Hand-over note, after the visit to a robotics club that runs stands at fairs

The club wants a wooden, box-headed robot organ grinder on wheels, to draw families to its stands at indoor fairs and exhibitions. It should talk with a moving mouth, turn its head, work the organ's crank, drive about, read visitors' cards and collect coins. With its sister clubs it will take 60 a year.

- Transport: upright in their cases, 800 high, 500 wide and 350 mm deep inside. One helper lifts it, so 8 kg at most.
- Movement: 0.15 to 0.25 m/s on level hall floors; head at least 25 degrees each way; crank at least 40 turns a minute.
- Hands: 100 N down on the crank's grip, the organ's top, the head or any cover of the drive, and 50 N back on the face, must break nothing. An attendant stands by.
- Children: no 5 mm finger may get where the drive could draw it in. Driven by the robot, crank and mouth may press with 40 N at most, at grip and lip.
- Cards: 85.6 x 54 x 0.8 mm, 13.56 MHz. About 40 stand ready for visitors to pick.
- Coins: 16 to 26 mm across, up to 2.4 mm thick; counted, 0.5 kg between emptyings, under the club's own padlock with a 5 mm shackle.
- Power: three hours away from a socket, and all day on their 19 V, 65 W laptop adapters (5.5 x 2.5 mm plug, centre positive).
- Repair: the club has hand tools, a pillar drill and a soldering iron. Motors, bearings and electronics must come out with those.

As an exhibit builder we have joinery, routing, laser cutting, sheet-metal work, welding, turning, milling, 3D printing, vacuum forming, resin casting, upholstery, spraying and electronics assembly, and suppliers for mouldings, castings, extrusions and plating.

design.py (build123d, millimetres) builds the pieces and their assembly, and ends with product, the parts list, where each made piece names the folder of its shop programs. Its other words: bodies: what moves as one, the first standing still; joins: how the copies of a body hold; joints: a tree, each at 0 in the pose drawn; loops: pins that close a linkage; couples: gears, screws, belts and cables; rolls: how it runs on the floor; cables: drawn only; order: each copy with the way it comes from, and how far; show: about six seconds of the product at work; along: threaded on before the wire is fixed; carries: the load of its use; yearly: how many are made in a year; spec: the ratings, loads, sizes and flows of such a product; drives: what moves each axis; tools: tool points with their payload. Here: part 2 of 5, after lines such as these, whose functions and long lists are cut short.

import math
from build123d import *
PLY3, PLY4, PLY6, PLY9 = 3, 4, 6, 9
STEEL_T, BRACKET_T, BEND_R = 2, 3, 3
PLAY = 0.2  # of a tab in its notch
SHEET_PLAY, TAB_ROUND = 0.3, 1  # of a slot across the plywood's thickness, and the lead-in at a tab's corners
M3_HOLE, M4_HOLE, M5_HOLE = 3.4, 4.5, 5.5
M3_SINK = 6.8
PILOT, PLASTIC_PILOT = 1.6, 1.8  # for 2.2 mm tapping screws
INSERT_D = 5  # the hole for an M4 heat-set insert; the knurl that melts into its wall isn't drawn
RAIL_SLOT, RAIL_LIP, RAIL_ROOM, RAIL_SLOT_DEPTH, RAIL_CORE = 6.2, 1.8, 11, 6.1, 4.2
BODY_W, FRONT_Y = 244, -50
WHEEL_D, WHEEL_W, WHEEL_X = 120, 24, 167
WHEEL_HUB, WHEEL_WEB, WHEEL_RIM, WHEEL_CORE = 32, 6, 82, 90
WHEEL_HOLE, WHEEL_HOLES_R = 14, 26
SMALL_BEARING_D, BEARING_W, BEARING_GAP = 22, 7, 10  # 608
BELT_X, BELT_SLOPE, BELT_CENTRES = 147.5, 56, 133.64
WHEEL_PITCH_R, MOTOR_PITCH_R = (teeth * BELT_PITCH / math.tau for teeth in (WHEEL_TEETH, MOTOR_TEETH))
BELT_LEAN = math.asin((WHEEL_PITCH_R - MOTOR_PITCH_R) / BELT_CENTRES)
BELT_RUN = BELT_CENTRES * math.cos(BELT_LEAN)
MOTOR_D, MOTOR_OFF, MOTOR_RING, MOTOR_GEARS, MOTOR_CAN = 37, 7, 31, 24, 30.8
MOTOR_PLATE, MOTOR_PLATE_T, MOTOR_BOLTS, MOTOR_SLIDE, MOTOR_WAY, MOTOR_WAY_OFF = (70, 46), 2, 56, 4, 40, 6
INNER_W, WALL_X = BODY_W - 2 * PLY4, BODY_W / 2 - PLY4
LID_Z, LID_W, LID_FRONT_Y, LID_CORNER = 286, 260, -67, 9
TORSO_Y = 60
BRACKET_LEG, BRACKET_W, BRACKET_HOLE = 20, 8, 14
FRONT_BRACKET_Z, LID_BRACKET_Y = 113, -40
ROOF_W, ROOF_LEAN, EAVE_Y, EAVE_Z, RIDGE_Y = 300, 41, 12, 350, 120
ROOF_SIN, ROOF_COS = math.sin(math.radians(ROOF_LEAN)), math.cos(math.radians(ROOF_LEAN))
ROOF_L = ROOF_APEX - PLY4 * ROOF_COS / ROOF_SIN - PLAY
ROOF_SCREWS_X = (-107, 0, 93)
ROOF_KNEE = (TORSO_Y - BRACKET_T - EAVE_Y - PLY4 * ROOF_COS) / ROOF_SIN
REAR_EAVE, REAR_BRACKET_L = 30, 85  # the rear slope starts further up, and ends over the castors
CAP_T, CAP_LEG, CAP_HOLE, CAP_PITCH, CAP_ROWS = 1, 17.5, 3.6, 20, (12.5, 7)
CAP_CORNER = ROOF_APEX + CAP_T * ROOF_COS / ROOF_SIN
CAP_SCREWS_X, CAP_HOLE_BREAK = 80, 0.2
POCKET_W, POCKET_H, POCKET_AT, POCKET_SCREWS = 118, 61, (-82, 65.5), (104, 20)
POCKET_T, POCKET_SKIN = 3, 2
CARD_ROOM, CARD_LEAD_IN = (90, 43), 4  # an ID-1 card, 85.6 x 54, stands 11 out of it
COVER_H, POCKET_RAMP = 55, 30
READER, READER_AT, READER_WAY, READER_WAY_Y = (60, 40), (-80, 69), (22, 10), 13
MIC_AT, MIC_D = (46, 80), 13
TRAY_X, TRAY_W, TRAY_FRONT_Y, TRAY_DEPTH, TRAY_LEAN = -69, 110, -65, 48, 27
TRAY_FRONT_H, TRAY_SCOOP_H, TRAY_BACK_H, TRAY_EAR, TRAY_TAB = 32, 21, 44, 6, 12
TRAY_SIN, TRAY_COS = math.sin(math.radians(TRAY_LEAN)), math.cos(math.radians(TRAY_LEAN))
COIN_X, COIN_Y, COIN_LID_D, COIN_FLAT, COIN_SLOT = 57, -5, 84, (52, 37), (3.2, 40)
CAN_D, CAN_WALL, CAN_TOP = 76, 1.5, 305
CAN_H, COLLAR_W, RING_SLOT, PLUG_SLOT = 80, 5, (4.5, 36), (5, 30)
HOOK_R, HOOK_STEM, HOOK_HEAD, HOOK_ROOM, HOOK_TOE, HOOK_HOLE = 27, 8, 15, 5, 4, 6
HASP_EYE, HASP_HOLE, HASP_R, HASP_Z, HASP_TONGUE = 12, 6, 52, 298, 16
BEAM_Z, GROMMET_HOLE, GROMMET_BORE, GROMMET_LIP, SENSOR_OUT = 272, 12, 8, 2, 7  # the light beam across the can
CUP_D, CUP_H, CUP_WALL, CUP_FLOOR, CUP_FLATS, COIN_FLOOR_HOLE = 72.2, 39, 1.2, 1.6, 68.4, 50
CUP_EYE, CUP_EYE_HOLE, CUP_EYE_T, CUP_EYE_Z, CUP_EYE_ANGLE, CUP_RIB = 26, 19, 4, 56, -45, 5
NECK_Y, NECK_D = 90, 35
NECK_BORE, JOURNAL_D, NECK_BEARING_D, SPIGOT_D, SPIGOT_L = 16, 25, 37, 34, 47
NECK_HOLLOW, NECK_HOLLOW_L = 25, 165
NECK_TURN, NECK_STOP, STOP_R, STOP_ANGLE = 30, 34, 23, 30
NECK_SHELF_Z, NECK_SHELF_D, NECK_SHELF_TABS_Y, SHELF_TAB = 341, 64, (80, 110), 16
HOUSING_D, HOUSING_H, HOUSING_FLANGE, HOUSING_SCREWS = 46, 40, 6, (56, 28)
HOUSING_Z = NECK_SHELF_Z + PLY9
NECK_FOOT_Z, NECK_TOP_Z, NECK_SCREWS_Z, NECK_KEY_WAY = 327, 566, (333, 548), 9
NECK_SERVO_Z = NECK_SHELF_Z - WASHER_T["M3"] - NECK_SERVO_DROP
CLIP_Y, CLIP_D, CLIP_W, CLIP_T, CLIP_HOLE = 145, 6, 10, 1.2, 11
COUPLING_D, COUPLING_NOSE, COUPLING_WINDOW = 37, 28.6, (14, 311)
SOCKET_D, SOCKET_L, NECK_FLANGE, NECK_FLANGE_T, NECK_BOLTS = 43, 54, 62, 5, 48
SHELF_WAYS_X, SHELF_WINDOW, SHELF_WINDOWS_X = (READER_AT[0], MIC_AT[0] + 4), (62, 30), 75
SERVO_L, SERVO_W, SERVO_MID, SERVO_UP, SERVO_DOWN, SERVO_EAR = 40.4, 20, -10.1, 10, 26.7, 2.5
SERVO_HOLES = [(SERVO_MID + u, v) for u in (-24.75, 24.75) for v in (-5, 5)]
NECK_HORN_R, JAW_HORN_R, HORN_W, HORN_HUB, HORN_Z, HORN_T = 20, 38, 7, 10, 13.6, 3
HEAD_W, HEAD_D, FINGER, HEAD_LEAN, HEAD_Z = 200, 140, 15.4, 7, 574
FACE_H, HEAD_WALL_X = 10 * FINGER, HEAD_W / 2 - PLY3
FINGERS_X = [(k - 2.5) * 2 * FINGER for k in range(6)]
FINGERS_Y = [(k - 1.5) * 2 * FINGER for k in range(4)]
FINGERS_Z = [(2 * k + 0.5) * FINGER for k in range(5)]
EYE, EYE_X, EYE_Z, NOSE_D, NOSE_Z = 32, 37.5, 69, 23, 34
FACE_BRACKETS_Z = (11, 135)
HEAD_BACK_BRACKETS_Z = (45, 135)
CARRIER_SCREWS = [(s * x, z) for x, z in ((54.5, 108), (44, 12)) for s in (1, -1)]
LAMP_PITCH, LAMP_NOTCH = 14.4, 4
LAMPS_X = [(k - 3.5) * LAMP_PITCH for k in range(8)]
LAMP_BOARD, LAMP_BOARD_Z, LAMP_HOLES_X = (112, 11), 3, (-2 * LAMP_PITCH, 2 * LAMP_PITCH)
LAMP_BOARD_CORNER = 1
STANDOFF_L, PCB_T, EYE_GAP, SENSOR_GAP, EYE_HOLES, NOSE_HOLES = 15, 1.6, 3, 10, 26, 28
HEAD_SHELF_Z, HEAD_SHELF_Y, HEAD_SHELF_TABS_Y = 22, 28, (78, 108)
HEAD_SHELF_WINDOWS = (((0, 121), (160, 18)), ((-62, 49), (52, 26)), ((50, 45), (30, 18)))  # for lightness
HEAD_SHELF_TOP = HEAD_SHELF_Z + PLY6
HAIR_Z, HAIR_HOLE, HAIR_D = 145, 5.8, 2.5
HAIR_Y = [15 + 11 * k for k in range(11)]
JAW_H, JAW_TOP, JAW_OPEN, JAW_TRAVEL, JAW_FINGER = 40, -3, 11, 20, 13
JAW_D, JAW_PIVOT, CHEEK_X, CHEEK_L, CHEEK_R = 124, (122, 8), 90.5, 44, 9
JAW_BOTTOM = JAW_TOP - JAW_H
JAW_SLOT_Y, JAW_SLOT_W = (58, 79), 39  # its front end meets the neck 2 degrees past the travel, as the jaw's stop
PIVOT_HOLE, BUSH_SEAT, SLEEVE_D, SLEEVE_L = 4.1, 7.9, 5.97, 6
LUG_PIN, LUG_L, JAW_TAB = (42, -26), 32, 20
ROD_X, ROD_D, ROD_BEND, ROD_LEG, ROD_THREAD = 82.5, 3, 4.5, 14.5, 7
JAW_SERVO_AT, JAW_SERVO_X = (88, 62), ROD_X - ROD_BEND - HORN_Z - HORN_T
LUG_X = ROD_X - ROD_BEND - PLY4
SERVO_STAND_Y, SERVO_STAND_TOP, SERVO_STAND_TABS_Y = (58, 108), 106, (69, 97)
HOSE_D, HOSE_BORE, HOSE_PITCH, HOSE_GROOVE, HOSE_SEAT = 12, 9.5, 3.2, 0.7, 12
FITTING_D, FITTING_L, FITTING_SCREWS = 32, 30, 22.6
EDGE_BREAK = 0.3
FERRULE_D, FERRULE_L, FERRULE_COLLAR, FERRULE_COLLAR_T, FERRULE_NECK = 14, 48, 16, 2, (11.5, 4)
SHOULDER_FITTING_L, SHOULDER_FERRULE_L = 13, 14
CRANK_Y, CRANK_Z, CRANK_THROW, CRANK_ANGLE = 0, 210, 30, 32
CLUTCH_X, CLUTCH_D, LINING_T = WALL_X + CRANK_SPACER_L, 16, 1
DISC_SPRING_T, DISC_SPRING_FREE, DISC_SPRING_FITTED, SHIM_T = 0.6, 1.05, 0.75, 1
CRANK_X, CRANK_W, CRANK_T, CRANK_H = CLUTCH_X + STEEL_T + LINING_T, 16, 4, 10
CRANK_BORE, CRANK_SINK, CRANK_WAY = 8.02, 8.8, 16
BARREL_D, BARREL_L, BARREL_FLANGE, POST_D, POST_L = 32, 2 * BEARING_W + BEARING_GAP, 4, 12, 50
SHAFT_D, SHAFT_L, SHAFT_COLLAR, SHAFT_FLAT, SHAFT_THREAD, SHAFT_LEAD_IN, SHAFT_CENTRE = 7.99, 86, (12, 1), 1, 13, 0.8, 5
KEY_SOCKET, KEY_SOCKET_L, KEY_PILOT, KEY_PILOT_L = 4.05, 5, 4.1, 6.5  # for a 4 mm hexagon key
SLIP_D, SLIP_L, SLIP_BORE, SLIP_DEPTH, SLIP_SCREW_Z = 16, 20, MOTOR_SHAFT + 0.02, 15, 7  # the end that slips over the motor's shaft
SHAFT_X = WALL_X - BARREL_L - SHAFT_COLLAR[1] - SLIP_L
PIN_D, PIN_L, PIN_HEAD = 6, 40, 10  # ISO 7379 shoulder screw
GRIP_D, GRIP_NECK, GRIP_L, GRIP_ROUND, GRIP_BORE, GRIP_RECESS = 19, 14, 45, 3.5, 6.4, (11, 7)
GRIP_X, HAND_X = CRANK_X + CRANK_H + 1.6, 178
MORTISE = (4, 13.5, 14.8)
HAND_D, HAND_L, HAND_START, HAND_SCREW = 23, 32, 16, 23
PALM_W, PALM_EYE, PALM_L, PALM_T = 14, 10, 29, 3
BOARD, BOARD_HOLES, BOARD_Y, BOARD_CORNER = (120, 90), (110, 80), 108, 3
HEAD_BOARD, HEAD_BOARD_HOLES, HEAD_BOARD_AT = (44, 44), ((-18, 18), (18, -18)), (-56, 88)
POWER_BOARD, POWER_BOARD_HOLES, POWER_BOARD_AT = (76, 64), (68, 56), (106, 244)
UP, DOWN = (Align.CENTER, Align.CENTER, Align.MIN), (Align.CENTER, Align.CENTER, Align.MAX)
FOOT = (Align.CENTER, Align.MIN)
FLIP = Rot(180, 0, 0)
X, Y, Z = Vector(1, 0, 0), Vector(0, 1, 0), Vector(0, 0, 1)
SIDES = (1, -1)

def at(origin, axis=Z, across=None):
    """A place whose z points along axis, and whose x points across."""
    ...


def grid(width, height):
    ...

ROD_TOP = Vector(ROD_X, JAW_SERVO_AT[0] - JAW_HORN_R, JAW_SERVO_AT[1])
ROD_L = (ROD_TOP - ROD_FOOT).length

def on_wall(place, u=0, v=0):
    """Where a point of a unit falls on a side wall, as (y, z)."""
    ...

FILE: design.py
def make_chest_plate():
    """The neck stands in a slot that is open behind it, so that the plate comes off with the head on."""
    half = NECK_D / 2 + 1
    neck = (NECK_Y - EAVE_Y - PLY4 * ROOF_COS) / ROOF_SIN
    with BuildPart() as chest:
        with BuildSketch():
            RectangleRounded(ROOF_W, ROOF_L, 1, align=FOOT)
            with BuildLine():
                oval = EllipticalCenterArc((0, neck), half, half / ROOF_SIN, start_angle=180, arc_size=180)
                Polyline(oval @ 1, (half, ROOF_L), (-half, ROOF_L), oval @ 0)
            make_face(mode=Mode.SUBTRACT)
            with Locations(MIC_AT):
                Circle((MIC_D - 0.5) / 2, mode=Mode.SUBTRACT)  # it squeezes the rubber sleeve
            with Locations((READER_AT[0], READER_AT[1] + READER_WAY_Y)):
                RectangleRounded(*READER_WAY, 1, mode=Mode.SUBTRACT)
            with Locations(*[(POCKET_AT[0] + s * POCKET_SCREWS[0] / 2, POCKET_AT[1] + POCKET_SCREWS[1]) for s in SIDES]):
                Circle(M3_HOLE / 2, mode=Mode.SUBTRACT)
        extrude(amount=PLY4)
        with Locations(*[(x, ROOF_KNEE + BRACKET_HOLE, PLY4) for x in ROOF_SCREWS_X]):
            CounterSinkHole(M3_HOLE / 2, M3_SINK / 2, counter_sink_angle=90)
    return chest.part


def make_rear_roof():
    with BuildPart() as roof:
        with BuildSketch():
            with Locations((0, REAR_EAVE)):
                RectangleRounded(ROOF_W, ROOF_L - REAR_EAVE, 1, align=FOOT)
            with Locations(*[(s * CAP_SCREWS_X, CAP_CORNER - CAP_ROWS[0]) for s in SIDES]):
                Circle(M3_HOLE / 2, mode=Mode.SUBTRACT)
        extrude(amount=PLY4)
        with Locations(*[(s * (WALL_X - BRACKET_HOLE), REAR_BRACKET_L, PLY4) for s in SIDES]):
            CounterSinkHole(M3_HOLE / 2, M3_SINK / 2, counter_sink_angle=90)
    return roof.part


def make_pocket_base():
    """A card rides up its bevelled top edge, and slides over the reader, which lies sunk in the window."""
    with BuildPart() as base:
        with BuildSketch():
            RectangleRounded(POCKET_W, POCKET_H, 1)
            with Locations(Vector(READER_AT) - Vector(POCKET_AT)):
                RectangleRounded(READER[0] + 1, READER[1] + 1, 2, mode=Mode.SUBTRACT)
            with Locations(*[(s * POCKET_SCREWS[0] / 2, POCKET_SCREWS[1]) for s in SIDES]):
                Circle(M3_HOLE / 2, mode=Mode.SUBTRACT)
        extrude(amount=POCKET_SKIN)
        with BuildSketch(Plane.YZ):
            edge, run = POCKET_H / 2, POCKET_SKIN / math.tan(math.radians(POCKET_RAMP))
            Polygon((edge, 0), (edge, POCKET_SKIN), (edge - run, POCKET_SKIN), align=None)
        extrude(amount=POCKET_W / 2, both=True, mode=Mode.SUBTRACT)
    return base.part


def make_pocket_frame():
    with BuildPart() as frame:
        with BuildSketch() as plan:
            RectangleRounded(POCKET_W, POCKET_H, 1)
            with Locations((0, POCKET_H / 2)):
                RectangleRounded(CARD_ROOM[0], 2 * CARD_ROOM[1], 2, mode=Mode.SUBTRACT)
            fillet(plan.vertices().group_by(Axis.Y)[-1].sort_by(Axis.X)[1:3], CARD_LEAD_IN)
        extrude(amount=POCKET_T)
        with Locations(*[(s * POCKET_SCREWS[0] / 2, POCKET_SCREWS[1], POCKET_T) for s in SIDES]):
            CounterSinkHole(M3_HOLE / 2, M3_SINK / 2, counter_sink_angle=90)
    return frame.part


def make_pocket_cover():
    """It ends short of the mouth, so that a thumb lies on the card."""
    with BuildPart() as cover:
        with BuildSketch():
            with Locations((0, -POCKET_H / 2)):
                RectangleRounded(POCKET_W, COVER_H, 1, align=FOOT)
        extrude(amount=POCKET_SKIN)
    return cover.part


# ---------------------------------------------------------------- card tray and coin box

def tray_wall(y):
    """A leaning wall of the tray, whose lower rear edge stands on the tray's floor."""
    return at((0, y, PLY3), (0, -TRAY_COS, TRAY_SIN), X)


TRAY_WALLS = tray_wall(PLY3 + 1), tray_wall(TRAY_DEPTH)


def make_tray_side():
    corner = lambda wall, up, out: on_wall(wall * Pos(0, up, out))
    front, back = TRAY_WALLS
    with BuildPart() as side:
        with BuildSketch():
            Polygon((0, 0), (TRAY_DEPTH, 0), corner(back, 0, 0), corner(back, TRAY_BACK_H, 0), corner(back, TRAY_BACK_H, PLY3),
                    corner(front, TRAY_FRONT_H, PLY3), corner(front, 0, PLY3), align=None)
            with Locations(*[corner(wall, TRAY_TAB, PLY3 / 2) for wall in TRAY_WALLS]):
                Rectangle(PLY3 + SHEET_PLAY, TRAY_TAB, rotation=-TRAY_LEAN, mode=Mode.SUBTRACT)
            with Locations((TRAY_DEPTH / 2, 0)):
                Rectangle(TRAY_TAB, 2 * (PLY3 + SHEET_PLAY), mode=Mode.SUBTRACT)
        extrude(amount=PLY3)
    return side.part


def tray_wall_sketch(height):
    with BuildSketch() as wall:
        Rectangle(TRAY_W - 2 * PLY3, height, align=FOOT)
        with Locations((0, TRAY_TAB)):
            RectangleRounded(TRAY_W, TRAY_TAB - PLAY, TAB_ROUND)
    return wall.sketch


def make_tray_front():
    with BuildPart() as front:
        with BuildSketch():
            add(tray_wall_sketch(TRAY_FRONT_H))
            with Locations((0, TRAY_SCOOP_H)):
                RectangleRounded(TRAY_W - 2 * PLY3 - 2 * TRAY_EAR, TRAY_FRONT_H, 10, align=FOOT, mode=Mode.SUBTRACT)
        extrude(amount=PLY3)
    return front.part


def make_tray_back():
    with BuildPart() as back:
        extrude(tray_wall_sketch(TRAY_BACK_H), amount=PLY3)
    return back.part


def make_tray_floor():
    with BuildPart() as floor:
        with BuildSketch():
            Rectangle(TRAY_W - 2 * PLY3, TRAY_DEPTH, align=FOOT)
            with Locations((0, TRAY_DEPTH / 2)):
                RectangleRounded(TRAY_W, TRAY_TAB - PLAY, TAB_ROUND)
        extrude(amount=PLY3)
        with Locations((BRACKET_HOLE - WALL_X - TRAY_X, LID_BRACKET_Y - TRAY_FRONT_Y, PLY3)):
            CounterSinkHole(M3_HOLE / 2, M3_SINK / 2, counter_sink_angle=90)
    return floor.part


CAN_BEAM = [at((s * CAN_D / 2, 0, BEAM_Z - CAN_TOP + CAN_H), s * X) for s in SIDES]
CAN_CATCH = at((-CAN_D / 2, 0, LID_Z - CAN_TOP + CAN_H), -X)


def make_coin_can():
    with BuildPart() as can:
        with BuildSketch():
            Circle(CAN_D / 2)
            Circle(CAN_D / 2 - CAN_WALL, mode=Mode.SUBTRACT)
        extrude(amount=CAN_H)
        with Locations(*CAN_BEAM):  # for the beam's sender and receiver
            Hole(GROMMET_HOLE / 2, 2 * CAN_WALL)
        with Locations(CAN_CATCH):  # for the lid's hook
            Hole(HOOK_HOLE / 2, 2 * CAN_WALL)
    return can.part


def make_coin_floor():
    """The cup stands on it."""
    with BuildPart() as floor:
        Cylinder(CAN_D / 2 - CAN_WALL - PLAY / 2, PLY4, align=UP)
        Hole(COIN_FLOOR_HOLE / 2)
    return floor.part


def make_coin_cup():
    """The coins fall into it, and a finger in its eye lifts it out. Its flats pass the grommets, and its rim lies under the beam."""
    outer, eye = CUP_D / 2 - CUP_WALL / 2, CUP_D / 2 - CUP_WALL / 2 - CUP_EYE / 2
    with BuildPart() as cup:
        with BuildSketch():
            Circle(CUP_D / 2)
            Rectangle(CUP_FLATS, CUP_D + 1, mode=Mode.INTERSECT)
        extrude(amount=CUP_H)
        chamfer(cup.edges().group_by(Axis.Z)[0], 0.6)
        with BuildSketch(Plane.XY.offset(CUP_FLOOR)):
            Circle(CUP_D / 2 - CUP_WALL)
            Rectangle(CUP_FLATS - 2 * CUP_WALL, CUP_D, mode=Mode.INTERSECT)
        extrude(amount=CUP_H, mode=Mode.SUBTRACT)
        with BuildSketch(Plane.XZ.rotated((0, 0, CUP_EYE_ANGLE))):  # it stands aside of the slot and the beam
            knee = CUP_EYE_Z - CUP_EYE / 2
            Polygon((outer - CUP_RIB, CUP_FLOOR), (outer, CUP_FLOOR), (outer, CUP_EYE_Z), (outer - CUP_EYE, CUP_EYE_Z), (outer - CUP_EYE, knee),
                    (outer - CUP_RIB, knee - CUP_EYE), align=None)
            with Locations((eye, CUP_EYE_Z)):
                Circle(CUP_EYE / 2)
                Circle(CUP_EYE_HOLE / 2, mode=Mode.SUBTRACT)
        extrude(amount=CUP_EYE_T / 2, both=True)
    return cup.part


def make_coin_collar():
    """It doubles the lid round the can; its flat lies against the organ's front."""
    with BuildPart() as collar:
        with BuildSketch():
            Circle(CAN_D / 2 + COLLAR_W)
            Circle((CAN_D + PLAY) / 2, mode=Mode.SUBTRACT)
            with Locations((0, FRONT_Y + PLY4 + PLAY - COIN_Y - COLLAR_W)):
                Rectangle(CAN_D, COLLAR_W, align=FOOT, mode=Mode.SUBTRACT)
        extrude(amount=PLY4)
    return collar.part


def coin_lid_sketch():
    with BuildSketch() as lid:
        Circle(COIN_LID_D / 2)
        Polygon((-38, 17), (38, 17), (COIN_FLAT[0] / 2, COIN_FLAT[1]), (-COIN_FLAT[0] / 2, COIN_FLAT[1]), align=None)
        with Locations((0, COIN_FLAT[1])):
            Rectangle(COIN_LID_D, 10, align=FOOT, mode=Mode.SUBTRACT)
    return lid.sketch


def make_coin_disc():
    with BuildPart() as disc:
        with BuildSketch():
            add(coin_lid_sketch())
            Rectangle(*COIN_SLOT, mode=Mode.SUBTRACT)
        extrude(amount=PLY3)
    return disc.part


def make_coin_ring():
    with BuildPart() as ring:
        with BuildSketch():
            add(coin_lid_sketch())
            Rectangle(*RING_SLOT, mode=Mode.SUBTRACT)
            with Locations((COIN_LID_D / 2, 0)):
                Rectangle(2 * HASP_TONGUE, STEEL_T + PLAY, mode=Mode.SUBTRACT)
            with Locations((-HOOK_R, 0)):
                Rectangle(HOOK_HEAD + PLAY, HOOK_ROOM, mode=Mode.SUBTRACT)
        extrude(amount=PLY6)
    return ring.part


def make_coin_plug():
    """It centres the lid in the can, and its shorter slot centres each coin on the beam."""
    with BuildPart() as plug:
        with BuildSketch():
            Circle(CAN_D / 2 - CAN_WALL - 0.4)
            with Locations(((HOOK_STEM + PLAY) / 2 - HOOK_R, 0)):
                Rectangle(HOOK_R, STEEL_T + PLAY, align=(Align.MAX, Align.CENTER), mode=Mode.SUBTRACT)
            Rectangle(*PLUG_SLOT, mode=Mode.SUBTRACT)
        extrude(amount=PLY4)
    return plug.part


def make_hasp():
    """Its eye takes a padlock; its tongue is let into the coin lid."""
    top, root = CAN_TOP + PLY6 - HASP_Z, COIN_LID_D / 2 - HASP_TONGUE - HASP_R
    with BuildPart() as hasp:
        with BuildSketch() as plan:
            Circle(HASP_EYE / 2)
            Polygon((-HASP_EYE / 2, 0), (HASP_EYE / 2, 0), (HASP_EYE / 2, top - PLY6), (0, top), (root, top), (root, top - PLY6),
                    (-HASP_EYE / 2, top - PLY6), align=None)
            Circle(HASP_HOLE / 2, mode=Mode.SUBTRACT)
        extrude(amount=STEEL_T)
    return hasp.part


def make_coin_hook():
    """Its toe catches in the can's wall across from the hasp, and lets go only when the hasp's side is lifted."""
    drop, reach = CAN_TOP - LID_Z + HOOK_TOE / 2, CAN_D / 2 - PLAY - HOOK_R
    with BuildPart() as hook:
        with BuildSketch():
            Rectangle(HOOK_HEAD, PLY6, align=FOOT)
            Rectangle(HOOK_STEM, drop, align=(Align.CENTER, Align.MAX))
            with Locations((-reach / 2, -drop)):
                Rectangle(reach, HOOK_TOE, align=FOOT)
        extrude(amount=STEEL_T)
    return hook.part


def make_hasp_staple():
    """It comes up through the organ's lid, and its foot bears under it."""
    with BuildPart() as staple:
        with BuildSketch():
            Circle(HASP_EYE / 2)
            with Locations((0, LID_Z - HASP_Z)):
                Rectangle(HASP_EYE, HASP_Z - LID_Z, align=FOOT)
                Rectangle(HASP_EYE + 5, 5, align=(Align.CENTER, Align.MAX))
            Circle(HASP_HOLE / 2, mode=Mode.SUBTRACT)
        extrude(amount=STEEL_T)
    return staple.part


# ---------------------------------------------------------------- neck

def make_neck_shelf():
    """The ends of the sector behind its hole are the neck's stops."""
    ends = [Vector(0, STOP_R + 1).rotate(Axis.Z, s * (NECK_STOP + STOP_ANGLE / 2)) + NECK_Y * Y for s in SIDES]
    with BuildPart() as shelf:
        with BuildSketch():
            with Locations((0, TORSO_Y + PLY4)):
                Rectangle(INNER_W, NECK_SHELF_D, align=FOOT)
            with Locations(*[(0, y) for y in NECK_SHELF_TABS_Y]):
                RectangleRounded(BODY_W, SHELF_TAB - PLAY, TAB_ROUND)
            with Locations((0, NECK_Y)):
                Circle(NECK_BEARING_D / 2 - 2, mode=Mode.SUBTRACT)
                with Locations(*grid(*HOUSING_SCREWS)):
                    Circle(M3_HOLE / 2, mode=Mode.SUBTRACT)
            with Locations(*[(s * SHELF_WINDOWS_X, NECK_Y + 4) for s in SIDES]):  # the leads of reader and microphone pass through them
                RectangleRounded(*SHELF_WINDOW, 8, mode=Mode.SUBTRACT)
            with BuildLine():
                Polyline(ends[0], (0, NECK_Y), ends[1])
                ThreePointArc(ends[1], (0, NECK_Y + STOP_R + 1), ends[0])
            make_face(mode=Mode.SUBTRACT)
        extrude(amount=PLY9)
    return shelf.part


def seats_section(d, height):
    """Half the bore of a housing with a bearing at each end."""
    seat, waist = d / 2, d / 2 - 1.5
    with BuildSketch(Plane.XZ) as section:
        Polygon((0, 0), (seat + 0.5, 0), (seat, 0.5), (seat, BEARING_W), (waist, BEARING_W + 1.5), (waist, height - BEARING_W),
                (seat, height - BEARING_W), (seat, height - 0.5), (seat + 0.5, height), (0, height), align=None)
    return section.sketch


def make_neck_housing():
    with BuildPart() as housing:
        with BuildSketch():
            RectangleRounded(HOUSING_SCREWS[0] + 12, HOUSING_D + 2, 6)
            with Locations(*grid(*HOUSING_SCREWS)):
                Circle(M3_HOLE / 2, mode=Mode.SUBTRACT)
        extrude(amount=HOUSING_FLANGE)
        Cylinder(HOUSING_D / 2, HOUSING_H, align=UP)
        revolve(seats_section(NECK_BEARING_D, HOUSING_H), axis=Axis.Z, mode=Mode.SUBTRACT)
    return housing.part


NECK_L, JOURNAL_L, JOURNAL_FIT = NECK_TOP_Z - NECK_FOOT_Z, HOUSING_Z + HOUSING_H - NECK_FOOT_Z, JOURNAL_D - 0.02
NECK_COLLAR, NECK_CHAMFER = (28.6, 1), 1  # the collar bears on the inner ring only


def make_neck_tube():
    """The head's harness runs through it; above the bearings it is drilled out for lightness."""
    funnel = (NECK_HOLLOW - NECK_BORE) / 2 / math.tan(math.radians(118 / 2))
    journal, collar, outer, spigot = JOURNAL_FIT / 2, NECK_COLLAR[0] / 2, NECK_D / 2, SPIGOT_D / 2
    with BuildPart() as tube:
        with BuildSketch(Plane.XZ):
            Polygon((NECK_BORE / 2, 0), (journal - NECK_CHAMFER, 0), (journal, NECK_CHAMFER), (journal, JOURNAL_L), (collar, JOURNAL_L),
                    (collar, JOURNAL_L + NECK_COLLAR[1]),
                    (outer, JOURNAL_L + NECK_COLLAR[1]), (outer, NECK_L - SPIGOT_L), (spigot, NECK_L - SPIGOT_L),
                    (spigot, NECK_L - NECK_CHAMFER), (spigot - NECK_CHAMFER, NECK_L), (NECK_HOLLOW / 2, NECK_L),
                    (NECK_HOLLOW / 2, NECK_L - NECK_HOLLOW_L), (NECK_BORE / 2, NECK_L - NECK_HOLLOW_L - funnel), align=None)
        revolve(axis=Axis.Z)
        with Locations(*[at((0, -outer, z - NECK_FOOT_Z), -Y) for z in NECK_SCREWS_Z]):
            Hole(INSERT_D / 2, outer - 3)
    return tube.part


NECK_SPACER_L, NECK_SPACER_BORE = HOUSING_H - 2 * BEARING_W, JOURNAL_D + PLAY


def make_neck_spacer():
    """It stands between the bearings' inner rings."""
    with BuildPart() as spacer:
        Cylinder(NECK_COLLAR[0] / 2, NECK_SPACER_L, align=UP)
        Hole(NECK_SPACER_BORE / 2)
    return spacer.part


COUPLING_Z = round(NECK_SERVO_Z + HORN_Z)


def make_neck_coupling():
    """Its slot takes the servo's horn, its nose holds the neck down, its lug meets the stops, and the leads leave by its window."""
    top, foot = HOUSING_Z - COUPLING_Z, NECK_FOOT_Z - COUPLING_Z - 0.5
    sill = COUPLING_WINDOW[1] - COUPLING_Z
    with BuildPart() as coupling:
        with BuildSketch():
            Circle(COUPLING_D / 2)
            with Locations((0, -COUPLING_D / 2)):
                Rectangle(COUPLING_D, 1, mode=Mode.SUBTRACT)  # the screw's seat
        extrude(amount=top - PLY9 - 1)
        Cylinder(COUPLING_NOSE / 2, top, align=UP)
        with BuildSketch(Plane.YZ.rotated((0, 0, -STOP_ANGLE / 2))):
            root, knee = JOURNAL_D / 2, top - PLY9
            Polygon((root, knee - STOP_R + root), (STOP_R, knee), (STOP_R, top - 1), (root, top - 1), align=None)
        revolve(axis=Axis.Z, revolution_arc=STOP_ANGLE)
        with BuildSketch(Plane.YZ):  # the horn's slot, gabled so that it prints
            half, high = (HORN_W + 0.3) / 2, HORN_T + 0.5
            Polygon((-half, 0), (half, 0), (half, high), (0, high + half), (-half, high), align=None)
        extrude(amount=COUPLING_D, mode=Mode.SUBTRACT)
        Hole((HORN_HUB + 0.4) / 2)
        with Locations((0, 0, top)):
            CounterSinkHole((JOURNAL_D + PLAY) / 2, JOURNAL_D / 2 + 0.5, top - foot, counter_sink_angle=90)
            Hole(NECK_BORE / 2 + 1, top - sill)
        with BuildSketch(Plane.XZ):
            with Locations((0, sill)):
                RectangleRounded(COUPLING_WINDOW[0], foot - sill + 3, 4, align=FOOT)
        extrude(amount=-COUPLING_D, mode=Mode.SUBTRACT)
        with Locations(at((0, -COUPLING_D / 2, NECK_SCREWS_Z[0] - COUPLING_Z), -Y)):
            Hole(M4_HOLE / 2, COUPLING_D / 2)
    return coupling.part

def make_neck_servo_plate():
    with BuildPart() as plate:
        with BuildSketch():
            with Locations((SERVO_MID, 0)):
                RectangleRounded(64, HOUSING_SCREWS[0] + 14, 4)
            with Locations((NECK_Y - CLIP_Y + 10, CLIP_HOLE / 2)):  # a tail for the harness's clip
                RectangleRounded(36, 28, 4)
            with Locations((NECK_Y - CLIP_Y, CLIP_HOLE)):
                Circle(M4_HOLE / 2, mode=Mode.SUBTRACT)
            with Locations((SERVO_MID, 0)):
                Rectangle(SERVO_L + 0.5, SERVO_W + 0.5, mode=Mode.SUBTRACT)
            with Locations((SERVO_MID + SERVO_L / 2, 0)):
                Rectangle(4, 4.6, mode=Mode.SUBTRACT)  # the lead's notch
            with Locations(*SERVO_HOLES, *grid(*reversed(HOUSING_SCREWS))):
                Circle(M3_HOLE / 2, mode=Mode.SUBTRACT)
        extrude(amount=PLY4)
    return plate.part


def make_neck_bracket():
    """A socket for the neck, set at the angle at which the head looks up."""
    axis = Rot(HEAD_LEAN, 0, 0)
    with BuildPart() as bracket:
        with Locations(axis):
            with Locations((0, 0, -SOCKET_L)):
                Cylinder(SOCKET_D / 2, SOCKET_L + 4, align=UP)
            with Locations((0, -SOCKET_D / 2, 0)):
                Box(SOCKET_D, 1, 3 * SOCKET_L, mode=Mode.SUBTRACT)  # the screw's seat
        split(bisect_by=Plane.XY, keep=Keep.BOTTOM)
        with BuildSketch():
            RectangleRounded(NECK_FLANGE, NECK_FLANGE, 7)
            with Locations(*grid(NECK_BOLTS, NECK_BOLTS)):
                Circle(M4_HOLE / 2, mode=Mode.SUBTRACT)
        extrude(amount=-NECK_FLANGE_T)
        with Locations(axis * Pos(0, 0, -SOCKET_L) * FLIP):
            CounterSinkHole((SPIGOT_D + PLAY) / 2, SPIGOT_D / 2 + 1, SOCKET_L - HEAD_Z + NECK_TOP_Z, counter_sink_angle=90)
            Hole(NECK_BORE / 2 + 2)
        with Locations(axis * at((0, -SOCKET_D / 2, NECK_SCREWS_Z[1] - HEAD_Z), -Y)):
            Hole(M4_HOLE / 2, SOCKET_D / 2)
    return bracket.part


# ---------------------------------------------------------------- head

def head_wall_sketch():
    """The outline that face and back share."""
    with BuildSketch() as wall:
        Rectangle(HEAD_W, FACE_H, align=FOOT)
        with Locations(*[(x, FACE_H) for x in FINGERS_X]):
            Rectangle(FINGER, 2 * PLY3, mode=Mode.SUBTRACT)
        with Locations(*[(s * HEAD_W / 2, z) for s in SIDES for z in FINGERS_Z]):
            Rectangle(2 * PLY3, FINGER, mode=Mode.SUBTRACT)
    return wall.sketch


def make_face_panel():
    with BuildPart() as face:
        with BuildSketch():
            add(head_wall_sketch())
            with Locations((EYE_X, EYE_Z), (-EYE_X, EYE_Z)):
                Rectangle(EYE + 0.4, EYE + 0.4, mode=Mode.SUBTRACT)
            with Locations((0, NOSE_Z)):
                Circle((NOSE_D + 0.4) / 2, mode=Mode.SUBTRACT)
            with Locations(*[(x, 0) for x in LAMPS_X]):
                Circle(LAMP_NOTCH / 2, mode=Mode.SUBTRACT)
        extrude(amount=PLY3)
        with Locations(*[(s * (HEAD_WALL_X - BRACKET_HOLE), z, PLY3) for s in SIDES for z in FACE_BRACKETS_Z],
                       *[(x, z, PLY3) for x, z in CARRIER_SCREWS]):
            CounterSinkHole(M3_HOLE / 2, M3_SINK / 2, counter_sink_angle=90)
    return face.part


def make_head_back():
    with BuildPart() as back:
        extrude(head_wall_sketch(), amount=PLY3)
        with Locations(*[(s * (HEAD_WALL_X - BRACKET_HOLE), z, PLY3) for s in SIDES for z in HEAD_BACK_BRACKETS_Z]):
            CounterSinkHole(M3_HOLE / 2, M3_SINK / 2, counter_sink_angle=90)
    return back.part


def make_head_side():
    with BuildPart() as side:
        with BuildSketch():
            with Locations((HEAD_D / 2, 0)):
                Rectangle(HEAD_D - 2 * PLY3, FACE_H, align=FOOT)
                with Locations(*[(0, z - PLAY / 4) for z in FINGERS_Z[1:]]):
                    Rectangle(HEAD_D, FINGER - PLAY)
                Rectangle(HEAD_D, FINGER - PLAY / 2, align=FOOT)
                with Locations(*[(y, FACE_H) for y in FINGERS_Y]):
                    Rectangle(FINGER, 2 * PLY3, mode=Mode.SUBTRACT)
            with Locations(*[(y, HEAD_SHELF_Z + PLY6 / 2) for y in HEAD_SHELF_TABS_Y]):
                Rectangle(SHELF_TAB, PLY6 + SHEET_PLAY, mode=Mode.SUBTRACT)
            with Locations(*[(y, HAIR_Z) for y in HAIR_Y]):
                Circle(HAIR_HOLE / 2, mode=Mode.SUBTRACT)
            with Locations(*[(PLY3 + BRACKET_HOLE, z) for z in FACE_BRACKETS_Z], *[(HEAD_D - PLY3 - BRACKET_HOLE, z) for z in HEAD_BACK_BRACKETS_Z]):
                Circle(M3_HOLE / 2, mode=Mode.SUBTRACT)
            with Locations(JAW_PIVOT):
                Circle(PIVOT_HOLE / 2, mode=Mode.SUBTRACT)
        extrude(amount=PLY3)
    return side.part


def lid_sketch(depth):
    """A panel with fingers on all four edges: the head's top, the jaw's floor."""
    with BuildSketch() as panel:
        with Locations((0, depth / 2)):
            Rectangle(HEAD_W - 2 * PLY3, depth - 2 * PLY3)
            with Locations(*[(x, 0) for x in FINGERS_X]):
                Rectangle(FINGER - PLAY, depth)
            with Locations(*[(0, y) for y in FINGERS_Y]):
                Rectangle(HEAD_W, FINGER - PLAY)
    return panel.sketch


def make_head_top():
    with BuildPart() as top:
        extrude(lid_sketch(HEAD_D), amount=PLY3)
    return top.part


def make_head_shelf():
    with BuildPart() as shelf:
        with BuildSketch():
            with Locations((0, HEAD_SHELF_Y)):
                Rectangle(2 * HEAD_WALL_X, HEAD_D - PLY3 - HEAD_SHELF_Y, align=FOOT)
            with Locations(*[(0, y) for y in HEAD_SHELF_TABS_Y]):
                RectangleRounded(HEAD_W, SHELF_TAB - PLAY, TAB_ROUND)
            with Locations((0, HEAD_D / 2)):
                Circle(NECK_BORE / 2 + 4, mode=Mode.SUBTRACT)
                with Locations(*grid(NECK_BOLTS, NECK_BOLTS)):
                    Circle(M4_HOLE / 2, mode=Mode.SUBTRACT)
            with Locations(*[(JAW_SERVO_X - PLY4 / 2, y) for y in SERVO_STAND_TABS_Y]):
                Rectangle(PLY4 + SHEET_PLAY, SHELF_TAB, mode=Mode.SUBTRACT)
            with Locations((HEAD_WALL_X, ROD_TOP.Y + 2)):  # the rod's way
                RectangleRounded(2 * (HEAD_WALL_X - ROD_X + 6), 22, 4, mode=Mode.SUBTRACT)
            with Locations((0, HEAD_SHELF_Y)):  # the lamps' lead
                RectangleRounded(20, 18, 4, mode=Mode.SUBTRACT)
            for centre, size in HEAD_SHELF_WINDOWS:
                with Locations(centre):
                    RectangleRounded(*size, 6, mode=Mode.SUBTRACT)
            with Locations(HEAD_BOARD_AT):
                with Locations(*HEAD_BOARD_HOLES):
                    Circle(PILOT / 2, mode=Mode.SUBTRACT)
        extrude(amount=PLY6)
    return shelf.part


def make_eye_carrier():
    """It carries eyes, nose and lamps behind the face; their plugs pass through its windows."""
    with BuildPart() as carrier:
        with BuildSketch():
            with Locations((0, -3)):
                RectangleRounded(126, 120, 5, align=FOOT)
            with Locations((EYE_X, EYE_Z), (-EYE_X, EYE_Z)):
                RectangleRounded(EYE + 4, 15, 2, mode=Mode.SUBTRACT)
                with Locations(*grid(EYE_HOLES, EYE_HOLES)):
                    Circle(PILOT / 2, mode=Mode.SUBTRACT)
            with Locations((0, NOSE_Z + 8)):
                RectangleRounded(14, 10, 2, mode=Mode.SUBTRACT)
            with Locations((0, 0)):
                RectangleRounded(14, 20, 2, mode=Mode.SUBTRACT)
            with Locations((0, 99)):
                RectangleRounded(80, 18, 6, mode=Mode.SUBTRACT)
            with Locations((0, EYE_Z), *[(s * EYE_X, NOSE_Z) for s in SIDES]):  # for lightness
                RectangleRounded(30, 28, 6, mode=Mode.SUBTRACT)
            with Locations(*[(s * NOSE_HOLES / 2, NOSE_Z) for s in SIDES], *[(x, LAMP_BOARD_Z) for x in LAMP_HOLES_X]):
                Circle(PILOT / 2, mode=Mode.SUBTRACT)
            with Locations(*CARRIER_SCREWS):
                Circle(M3_HOLE / 2, mode=Mode.SUBTRACT)
        extrude(amount=PLY6)
    return carrier.part


def make_jaw_servo_stand():
    """Its window is open behind, so that the servo slides out through the head's back."""
    front, back = SERVO_STAND_Y
    with BuildPart() as stand:
        with BuildSketch() as plan:
            with Locations(((front + back) / 2, HEAD_SHELF_TOP)):
                Rectangle(back - front, SERVO_STAND_TOP - HEAD_SHELF_TOP, align=FOOT)
            with Locations((back, JAW_SERVO_AT[1] - SERVO_MID)):
                Rectangle(2 * (back - JAW_SERVO_AT[0]) + SERVO_W + 0.5, SERVO_L + 0.5, mode=Mode.SUBTRACT)
            fillet(plan.vertices().filter_by(lambda corner: corner.Y > HEAD_SHELF_TOP and not front < corner.X < back), 3)
            with Locations(*[(y, HEAD_SHELF_Z) for y in SERVO_STAND_TABS_Y]):
                RectangleRounded(SHELF_TAB - PLAY, 2 * PLY6, TAB_ROUND, align=FOOT)
            with Locations(*[(JAW_SERVO_AT[0] + v, JAW_SERVO_AT[1] - u) for u, v in SERVO_HOLES]):
                Circle(M3_HOLE / 2, mode=Mode.SUBTRACT)
        extrude(amount=PLY4)
    return stand.part


# ---------------------------------------------------------------- jaw

CHEEK_TAB_Y = JAW_D - PLY3 - CHEEK_L / 2


def make_jaw_wall():
    with BuildPart() as wall:
        with BuildSketch():
            Rectangle(HEAD_W, JAW_H, align=FOOT)
            with Locations(*[(x, 0) for x in FINGERS_X]):
                Rectangle(FINGER, 2 * PLY3, mode=Mode.SUBTRACT)
            with Locations(*[(s * HEAD_W / 2, JAW_H / 2) for s in SIDES]):
                Rectangle(2 * PLY3, JAW_FINGER, mode=Mode.SUBTRACT)
        extrude(amount=PLY3)
    return wall.part


def make_jaw_side():
    with BuildPart() as side:
        with BuildSketch():
            Rectangle(JAW_D - 2 * PLY3, JAW_H, align=FOOT)
            with Locations((0, JAW_H / 2)):
                Rectangle(JAW_D, JAW_FINGER - PLAY)
            with Locations(*[(y, 0) for y in FINGERS_Y]):
                Rectangle(FINGER, 2 * PLY3, mode=Mode.SUBTRACT)
        extrude(amount=PLY3)
    return side.part


def make_jaw_floor():
    with BuildPart() as floor:
        with BuildSketch():
            add(lid_sketch(JAW_D))
            with Locations((0, sum(JAW_SLOT_Y) / 2)):
                SlotCenterToCenter(JAW_SLOT_Y[1] - JAW_SLOT_Y[0], JAW_SLOT_W, rotation=90, mode=Mode.SUBTRACT)
            with Locations(*[(s * (CHEEK_X + PLY4 / 2), CHEEK_TAB_Y) for s in SIDES], (LUG_X + PLY4 / 2, LUG_PIN[0])):
                Rectangle(PLY4 + SHEET_PLAY, JAW_TAB, mode=Mode.SUBTRACT)
        extrude(amount=PLY3)
    return floor.part


def make_jaw_cheek():
    """It rises inside the head's side, carries the pivot's bush, and keeps fingers out of the gap near the pivot."""
    back, floor = JAW_D - PLY3, JAW_BOTTOM + PLY3
    y, z = JAW_PIVOT
    with BuildPart() as cheek:
        with BuildSketch() as plan:
            Polygon((back - CHEEK_L, floor), (back, floor), (back, z), (y, z + CHEEK_R), (back - CHEEK_L, z + CHEEK_R), align=None)
            fillet(plan.vertices().group_by(Axis.X)[0].sort_by(Axis.Y)[-1], 3)
            with Locations((CHEEK_TAB_Y, JAW_BOTTOM)):
                RectangleRounded(JAW_TAB - PLAY, 2 * PLY3, TAB_ROUND, align=FOOT)
            with Locations(JAW_PIVOT):
                Circle(CHEEK_R)
                Circle(BUSH_SEAT / 2, mode=Mode.SUBTRACT)
        extrude(amount=PLY4)
    return cheek.part


def make_pivot_sleeve():
    """The pivot's screw clamps it to the head's side, and the bush turns on it."""
    with BuildPart() as sleeve:
        Cylinder(SLEEVE_D / 2, SLEEVE_L, align=UP)
        Hole(PIVOT_HOLE / 2)
    return sleeve.part


def make_jaw_lug():
    y, z = LUG_PIN
    floor = JAW_BOTTOM + PLY3
    with BuildPart() as lug:
        with BuildSketch():
            Polygon((y - LUG_L / 2, floor), (y + LUG_L / 2, floor), (y + 6, z + 4.5), (y - 6, z + 4.5), align=None)
            with Locations((y, JAW_BOTTOM)):
                RectangleRounded(JAW_TAB - PLAY, 2 * PLY3, TAB_ROUND, align=FOOT)
            with Locations(LUG_PIN):
                Circle(7.5)
                Circle((ROD_D + PLAY) / 2, mode=Mode.SUBTRACT)
        extrude(amount=PLY4)
    return lug.part


def make_jaw_rod():
    with BuildPart() as rod:
        with BuildLine():
            FilletPolyline((-ROD_LEG, 0, 0), (0, 0, 0), (0, 0, ROD_L), (-ROD_LEG, 0, ROD_L), radius=ROD_BEND)
        with BuildSketch(Plane.YZ.offset(-ROD_LEG)):
            Circle(ROD_D / 2)
        sweep()
    return rod.part


# ---------------------------------------------------------------- arms and crank

def fitting_bore(length):
    """Half the room for a ferrule, whose collar turns between the fitting and the wall."""
    bore, collar = (FERRULE_D + 0.4) / 2, (FERRULE_COLLAR + 0.6) / 2
    with BuildSketch(Plane.XZ) as section:
        Polygon((0, 0), (collar, 0), (collar, FERRULE_COLLAR_T + 0.1), (bore, FERRULE_COLLAR_T + 0.1 + collar - bore), (bore, length),
                (0, length), align=None)
    return section.sketch


FITTING_PILOTS = [Pos(s * FITTING_SCREWS / 2, 0, 0) * FLIP for s in SIDES]


def make_hose_fitting():
    """The left hand."""
    with BuildPart() as fitting:
        with BuildSketch(Plane.XZ):
            Polygon((0, 0), (FITTING_D / 2, 0), (FITTING_D / 2, FITTING_L - 8), (FITTING_D / 2 - 6, FITTING_L), (0, FITTING_L), align=None)
        revolve(axis=Axis.Z)
        with Locations((0, 0, 12)):
            with PolarLocations(FITTING_D / 2 + 1.5, 8, 22.5):
                Cylinder(3.2, FITTING_L, align=UP, mode=Mode.SUBTRACT)  # flutes
        revolve(fitting_bore(FITTING_L), axis=Axis.Z, mode=Mode.SUBTRACT)
        with Locations(*FITTING_PILOTS):
            Hole(2.3 / 2, 11)
    return fitting.part


def make_shoulder_fitting():
    """It is short, to leave the hose room for a wide bend."""
    with BuildPart() as fitting:
        Cylinder(FITTING_D / 2, SHOULDER_FITTING_L, align=UP)
        chamfer(fitting.edges().group_by(Axis.Z)[-1], 2)
        revolve(fitting_bore(SHOULDER_FITTING_L), axis=Axis.Z, mode=Mode.SUBTRACT)
        with Locations(*FITTING_PILOTS):
            Hole(2.3 / 2, 11)
    return fitting.part


FERRULE_SEAT = HOSE_D + 0.1


def ferrule_section(length):
    outer, collar = FERRULE_D / 2, FERRULE_COLLAR / 2
    with BuildSketch(Plane.XZ) as section:
        Polygon((HOSE_BORE / 2, 0), (collar, 0), (collar, FERRULE_COLLAR_T), (outer, FERRULE_COLLAR_T + collar - outer),
                (outer, length - EDGE_BREAK), (outer - EDGE_BREAK, length),
                (FERRULE_SEAT / 2, length), (FERRULE_SEAT / 2, length - HOSE_SEAT), (HOSE_BORE / 2, length - HOSE_SEAT), align=None)
    return section.sketch


def make_ferrule():
    """The left wrist: a smooth sleeve, necked where it leaves the hand."""
    neck_d, neck_l = FERRULE_NECK
    with BuildPart() as ferrule:
        revolve(ferrule_section(FERRULE_L), axis=Axis.Z)
        with BuildSketch(Plane.XZ):
            with Locations((neck_d / 2, FITTING_L)):
                Rectangle(FERRULE_D, neck_l, align=(Align.MIN, Align.MIN))
        revolve(axis=Axis.Z, mode=Mode.SUBTRACT)
    return ferrule.part


def make_shoulder_ferrule():
    with BuildPart() as ferrule:
        revolve(ferrule_section(SHOULDER_FERRULE_L), axis=Axis.Z)
    return ferrule.part


def make_crank_housing():
    """Two 608 bearings in its barrel take a hand's force off the motor, which stands on its posts."""
    with BuildPart() as housing:
        with BuildSketch():
            with Locations((0, -MOTOR_OFF + 2)):
                RectangleRounded(*MOTOR_PLATE, 6)
        extrude(amount=BARREL_FLANGE)
        with BuildSketch() as barrel:
            Circle(BARREL_D / 2)
            with Locations((0, -MOTOR_OFF)):
                Rectangle(MOTOR_BOLTS, POST_D / 2)
            fillet(barrel.vertices().filter_by(lambda corner: abs(corner.X) < BARREL_D / 2 and corner.Y < 0), 2)
        extrude(amount=BARREL_L)
        with Locations(*[(s * MOTOR_BOLTS / 2, -MOTOR_OFF) for s in SIDES]):
            Cylinder(POST_D / 2, POST_L, align=UP)
            with Locations(FLIP, Pos(0, 0, POST_L)):
                Hole(INSERT_D / 2, 9)
        revolve(seats_section(SMALL_BEARING_D, BARREL_L), axis=Axis.Z, mode=Mode.SUBTRACT)
    return housing.part


SHAFT_FLAT_Z = CLUTCH_X - SHAFT_X - 1


def make_crank_shaft():
    """Its thick end takes the motor's shaft; the other has a flat for the clutch's washers, an M8 thread for its nut, and a hexagon socket
    by which it is held while that is set."""
    collar, journal, root = SHAFT_COLLAR[0] / 2, SHAFT_D / 2, SLIP_L + SHAFT_COLLAR[1]
    with BuildPart() as shaft:
        with BuildSketch(Plane.XZ):
            Polygon((0, 0), (SLIP_D / 2 - EDGE_BREAK, 0), (SLIP_D / 2, EDGE_BREAK), (SLIP_D / 2, SLIP_L), (collar, SLIP_L), (collar, root),
                    (journal, root),
                    (journal, SHAFT_L - SHAFT_LEAD_IN), (journal - SHAFT_LEAD_IN, SHAFT_L), (0, SHAFT_L), align=None)
        revolve(axis=Axis.Z)
        with Locations(FLIP):
            CounterSinkHole(SLIP_BORE / 2, SLIP_BORE / 2 + 0.4, SLIP_DEPTH, counter_sink_angle=90)
        with Locations((0, 0, SHAFT_L)):  # the socket's mouth takes the lathe's centre
            CounterSinkHole(KEY_PILOT / 2, SHAFT_CENTRE / 2, KEY_PILOT_L, counter_sink_angle=60)
        with BuildSketch(Plane.XY.offset(SHAFT_L)):
            RegularPolygon(KEY_SOCKET / 2, 6, major_radius=False)
        extrude(amount=-KEY_SOCKET_L, mode=Mode.SUBTRACT)
        with Locations(at((0, SLIP_D / 2, SLIP_SCREW_Z), Y)):
            Hole(4 / 2, SLIP_D / 2)
        with Locations((0, journal, SHAFT_FLAT_Z)):
            Box(SHAFT_D, 2 * SHAFT_FLAT, SHAFT_L, align=UP, mode=Mode.SUBTRACT)
    return shaft.part


def make_clutch_washer():
    """The shaft's flat drives it."""
    with BuildPart() as washer:
        with BuildSketch():
            Circle(CLUTCH_D / 2)
            Circle((SHAFT_D + PLAY) / 2, mode=Mode.SUBTRACT)
            with Locations((0, (SHAFT_D + PLAY) / 2 - SHAFT_FLAT)):
                Rectangle(SHAFT_D, 2 * SHAFT_FLAT, align=FOOT)
        extrude(amount=STEEL_T)
    return washer.part


def make_crank():
    """Its eye is pinched between the clutch's linings; the pin stands on its boss."""
    with BuildPart() as crank:
        with BuildSketch():
            with Locations((CRANK_THROW / 2, 0)):
                SlotCenterToCenter(CRANK_THROW, CRANK_W)
        extrude(amount=CRANK_T)
        with Locations((CRANK_THROW, 0, 0)):
            Cylinder(CRANK_W / 2, CRANK_H, align=UP)
            Hole(5 / 2)
        with Locations(FLIP):
            CounterSinkHole(CRANK_BORE / 2, CRANK_SINK / 2, counter_sink_angle=90)
    return crank.part


GRIP_TAPER = 20


def make_grip():
    """It turns on the crank pin; the palm is let into it from behind."""
    with BuildPart() as grip:
        with BuildSketch(Plane.XZ) as profile:
            Polygon((0, 0), (GRIP_NECK / 2, 0), (GRIP_D / 2, GRIP_TAPER), (GRIP_D / 2, GRIP_L), (0, GRIP_L), align=None)
            fillet(profile.vertices().group_by(Axis.Y)[-1].sort_by(Axis.X)[-1], GRIP_ROUND)
        revolve(axis=Axis.Z)
        with Locations((0, 0, GRIP_L)):
            CounterBoreHole(GRIP_BORE / 2, GRIP_RECESS[0] / 2, GRIP_RECESS[1])
        with BuildSketch(at((GRIP_D / 2, 0, HAND_X - GRIP_X), X, Y)):
            SlotOverall(MORTISE[1], MORTISE[0])
        extrude(amount=-MORTISE[2], mode=Mode.SUBTRACT)
    return grip.part


def make_palm():
    with BuildPart() as palm:
        with BuildSketch():
            Circle(PALM_EYE / 2)
            Polygon((0, -PALM_EYE / 2), (GRIP_D / 2, -PALM_EYE / 2), (GRIP_D / 2 + 2, -PALM_W / 2), (PALM_L, -PALM_W / 2),
                    (PALM_L, PALM_W / 2), (GRIP_D / 2 + 2, PALM_W / 2), (GRIP_D / 2, PALM_EYE / 2), (0, PALM_EYE / 2), align=None)
            Circle((PIN_D + PLAY) / 2, mode=Mode.SUBTRACT)
            with Locations((HAND_SCREW, 0)):
                Circle(M3_HOLE / 2, mode=Mode.SUBTRACT)
        extrude(amount=PALM_T)
    return palm.part


HAND_FLATS = HAND_D - 3


def make_hand():
    """The hose is glued into its top; the palm is screwed into the slot below."""
    with BuildPart() as hand:
        Cylinder(HAND_D / 2, HAND_L, align=UP)
        fillet(hand.edges().group_by(Axis.Z)[-1], 4)
        Box(HAND_FLATS, HAND_D, HAND_L, align=UP, mode=Mode.INTERSECT)
        Box(PALM_T + 0.3, PALM_W + 0.5, PALM_L - HAND_START, align=UP, mode=Mode.SUBTRACT)
        with Locations((0, 0, HAND_L)):
            CounterSinkHole((HOSE_D + PLAY) / 2, HOSE_D / 2 + 0.6, HOSE_SEAT, counter_sink_angle=90)
        with Locations(at((HAND_FLATS / 2, 0, HAND_SCREW - HAND_START), X)):
            Hole(M3_HOLE / 2)
    return hand.part


# ---------------------------------------------------------------- circuit boards

def make_controller_board():
    with BuildPart() as board:
        with BuildSketch():
            RectangleRounded(*BOARD, BOARD_CORNER)
            with Locations(*grid(*BOARD_HOLES)):
                Circle(3.2 / 2, mode=Mode.SUBTRACT)
        extrude(amount=PCB_T)
    return board.part


def make_power_board():
    """It charges the pack from the mains adapter, and feeds the robot from whichever of the two is there."""
    with BuildPart() as board:
        with BuildSketch():
            RectangleRounded(*POWER_BOARD, BOARD_CORNER)
            with Locations(*grid(*POWER_BOARD_HOLES)):
                Circle(3.2 / 2, mode=Mode.SUBTRACT)
        extrude(amount=PCB_T)
    return board.part


def make_head_board():
    """The neck's harness ends here in one plug, and the leads of eyes, nose, lamps and jaw servo start."""
    with BuildPart() as board:
        with BuildSketch():
            RectangleRounded(*HEAD_BOARD, BOARD_CORNER)
            with Locations(*HEAD_BOARD_HOLES):
                Circle(2.7 / 2, mode=Mode.SUBTRACT)
        extrude(amount=PCB_T)
    return board.part


def make_lamp_board():
    with BuildPart() as board:
        with BuildSketch():
            RectangleRounded(*LAMP_BOARD, LAMP_BOARD_CORNER)
            with Locations(*[(x, 0) for x in LAMP_HOLES_X]):
                Circle(2.7 / 2, mode=Mode.SUBTRACT)
        extrude(amount=PCB_T)
    return board.part


# ---------------------------------------------------------------- bought parts: fasteners

def make_button_screw(d, length):
    """ISO 7380."""
    head, high = 1.9 * d, 0.55 * d
    with BuildPart() as screw:
        with BuildSketch(Plane.XZ):
            with BuildLine():
                Polyline((0.4 * d, high), (0, high), (0, -length), (0.4 * d, -length), (d / 2, 0.1 * d - length), (d / 2, 0), (head / 2, 0),
                         (head / 2, 0.08 * d))
                RadiusArc((head / 2, 0.08 * d), (0.4 * d, high), -d)
            make_face()
        revolve(axis=Axis.Z)
        with BuildSketch(Plane.XY.offset(high)):
            RegularPolygon(0.31 * d, 6, major_radius=False)
        extrude(amount=-0.35 * d, mode=Mode.SUBTRACT)
    return screw.part


def make_cap_screw(d, length, head, high, shoulder=None):
    """ISO 4762; with a shoulder (diameter, length), ISO 7379."""
    with BuildPart() as screw:
        Cylinder(head / 2, high, align=UP)
        Cylinder(d / 2, length, align=DOWN)
        chamfer(screw.edges().group_by(Axis.Z)[0] + screw.edges().group_by(Axis.Z)[-1], 0.1 * d)
        if shoulder:
            Cylinder(shoulder[0] / 2, shoulder[1], align=DOWN)
        with BuildSketch(Plane.XY.offset(high)):
            RegularPolygon(0.38 * d, 6, major_radius=False)
        extrude(amount=-0.55 * high, mode=Mode.SUBTRACT)
    return screw.part


def make_sunk_screw(length):
    """ISO 10642, M3."""
    with BuildPart() as screw:
        with BuildSketch(Plane.XZ):
            Polygon((0, 0), (0, -length), (1.2, -length), (1.5, 0.3 - length), (1.5, -1.86), (3.36, 0), align=None)
        revolve(axis=Axis.Z)
        with BuildSketch():
            RegularPolygon(1, 6, major_radius=False)
        extrude(amount=-1.3, mode=Mode.SUBTRACT)
    return screw.part


def make_tapping_screw(d, length):
    head, high = 1.9 * d, 0.83 * d
    with BuildPart() as screw:
        with BuildSketch(Plane.XZ):
            Polygon((0, high), (0, -length), (0.1 * d, -length), (d / 2, 0.8 * d - length), (d / 2, 0), (head / 2, 0), (head / 2, high / 2),
                    (head / 3, high), align=None)
        revolve(axis=Axis.Z)
        with Locations((0, 0, high)):
            Box(d, d / 4, high, mode=Mode.SUBTRACT)
            Box(d / 4, d, high, mode=Mode.SUBTRACT)
    return screw.part


def make_set_screw(length):
    """ISO 4026, M4."""
    with BuildPart() as screw:
        Cylinder(2, length, align=DOWN)
        chamfer(screw.edges().group_by(Axis.Z)[0], 0.45)
        with BuildSketch():
            RegularPolygon(1, 6, major_radius=False)
        extrude(amount=-2, mode=Mode.SUBTRACT)
    return screw.part


def make_thumb_screw():
    with BuildPart() as screw:
        Cylinder(5.5, 7, align=UP)
        fillet(screw.edges().group_by(Axis.Z)[-1], 2)
        with PolarLocations(5.8, 12):
            Cylinder(0.8, 7, align=UP, mode=Mode.SUBTRACT)
        Cylinder(1.5, 25, align=DOWN)
    return screw.part


def make_nut(d, flats, high, collar=0):
    """A hexagon nut or standoff; collar: the height with its nylon insert."""
    with BuildPart() as nut:
        with BuildSketch():
            RegularPolygon(flats / 2, 6, major_radius=False)
        extrude(amount=high)
        if collar:
            Cylinder(0.46 * flats, collar, align=UP)
        Hole(d / 2)
    return nut.part


def make_ring(bore, outside, high):
    """A washer, a spacer or a bearing's ring."""
    with BuildPart() as ring:
        Cylinder(outside / 2, high, align=UP)
        Hole(bore / 2)
    return ring.part


def make_insert(length):
    """Knurled brass, M4, set with heat."""
    with BuildPart() as insert:
        Cylinder(INSERT_D / 2, length, align=DOWN)
        Hole(4 / 2)
    return insert.part


def make_slot_nut():
    """M5, for a 6 mm slot; z = 0 is the profile's face."""
    half = [(2.95, -0.5), (2.95, -RAIL_LIP), (5, -RAIL_LIP), (5, -3.4), (3.4, -5)]
    with BuildPart() as nut:
        with BuildSketch(Plane.YZ):
            Polygon(*half, *[(-u, v) for u, v in reversed(half)], align=None)
        extrude(amount=5, both=True)
        Hole(5 / 2)
    return nut.part


def make_disc_spring():
    """DIN 2093 B 16, drawn free; its outer edge stands on z = 0."""
    cone = DISC_SPRING_FREE - DISC_SPRING_T
    with BuildPart() as spring:
        with BuildSketch(Plane.XZ):
            Polygon((CLUTCH_D / 2, 0), (CLUTCH_D / 2, DISC_SPRING_T), (8.2 / 2, DISC_SPRING_FREE), (8.2 / 2, cone), align=None)
        revolve(axis=Axis.Z)
    return spring.part


def make_grommet():
    """z = 0 is the wall's outer face."""
    bore, groove, rim = GROMMET_BORE / 2, GROMMET_HOLE / 2, GROMMET_HOLE / 2 + GROMMET_LIP
    with BuildPart() as grommet:
        with BuildSketch(Plane.XZ):
            Polygon((bore, GROMMET_LIP), (rim, GROMMET_LIP), (rim, 0), (groove, 0), (groove, -CAN_WALL), (rim, -CAN_WALL),
                    (rim, -CAN_WALL - GROMMET_LIP), (bore, -CAN_WALL - GROMMET_LIP), align=None)
        revolve(axis=Axis.Z)
        fillet(grommet.edges().filter_by(GeomType.CIRCLE).group_by(SortBy.RADIUS)[-1], 0.8)
    return grommet.part


def make_harness_clip():
    """A P-clip, drawn shut: its seat is z = 0, and the leads run along y."""
    outer = CLIP_D / 2 + CLIP_T
    with BuildPart() as clip:
        with BuildSketch(Plane.XZ):
            Rectangle(CLIP_HOLE + 5, 2 * CLIP_T, align=(Align.MIN, Align.MIN))
            with Locations((0, outer)):
                Circle(outer)
                Circle(CLIP_D / 2, mode=Mode.SUBTRACT)
        extrude(amount=CLIP_W / 2, both=True)
        fillet(clip.edges().filter_by(Axis.Z).group_by(Axis.X)[-1], 4)
        with Locations((CLIP_HOLE, 0)):
            Hole(2.2)
    return clip.part


def make_jaw_bush():
    with BuildPart() as bush:
        Cylinder(12 / 2, 1, align=UP)
        Cylinder(8 / 2, 3, align=DOWN)
        Hole(6.04 / 2)
    return bush.part


# ---------------------------------------------------------------- bought parts: running gear

def make_wheel_core():
    with BuildPart() as core:
        Cylinder(WHEEL_CORE / 2, WHEEL_W - 4)
        Hole(WHEEL_RIM / 2)
        Cylinder(WHEEL_RIM / 2, WHEEL_WEB)
        Cylinder(WHEEL_HUB / 2, WHEEL_W)
        with PolarLocations(WHEEL_HOLES_R, 6):
            Hole(WHEEL_HOLE / 2)
        with Locations(*[at((0, 0, s * WHEEL_W / 2), s * Z) for s in SIDES]):
            CounterBoreHole(19 / 2, (SMALL_BEARING_D - 0.05) / 2, BEARING_W)  # press seats for 608 bearings
    return core.part


def make_wheel_tyre():
    flank, half = WHEEL_D / 2 - WHEEL_W / 2 + 0.5, WHEEL_W / 2 - 0.5
    with BuildPart() as tyre:
        with BuildSketch(Plane.XZ):
            with BuildLine():
                Polyline((flank, half), (WHEEL_CORE / 2, half - 1), (WHEEL_CORE / 2, 1 - half), (flank, -half))
                ThreePointArc((flank, -half), (WHEEL_D / 2, 0), (flank, half))
            make_face()
        revolve(axis=Axis.Z)
    return tyre.part


def belt_point(s, h):
    """The point that lies s along the belt, clockwise from where it leaves the wheel's pulley, and h outside the pitch line."""
    big, small, a = WHEEL_PITCH_R, MOTOR_PITCH_R, BELT_LEAN
    wrap = small * (math.pi - 2 * a)
    if s < BELT_RUN:
        return (big + h) * math.sin(a) + s * math.cos(a), (big + h) * math.cos(a) - s * math.sin(a)
    if s < BELT_RUN + wrap:
        t = math.pi / 2 - a - (s - BELT_RUN) / small
        return BELT_CENTRES + (small + h) * math.cos(t), (small + h) * math.sin(t)
    s -= BELT_RUN + wrap
    if s < BELT_RUN:
        return BELT_CENTRES + (small + h) * math.sin(a) - s * math.cos(a), -(small + h) * math.cos(a) - s * math.sin(a)
    t = a - math.pi / 2 - (s - BELT_RUN) / big
    return (big + h) * math.cos(t), (big + h) * math.sin(t)
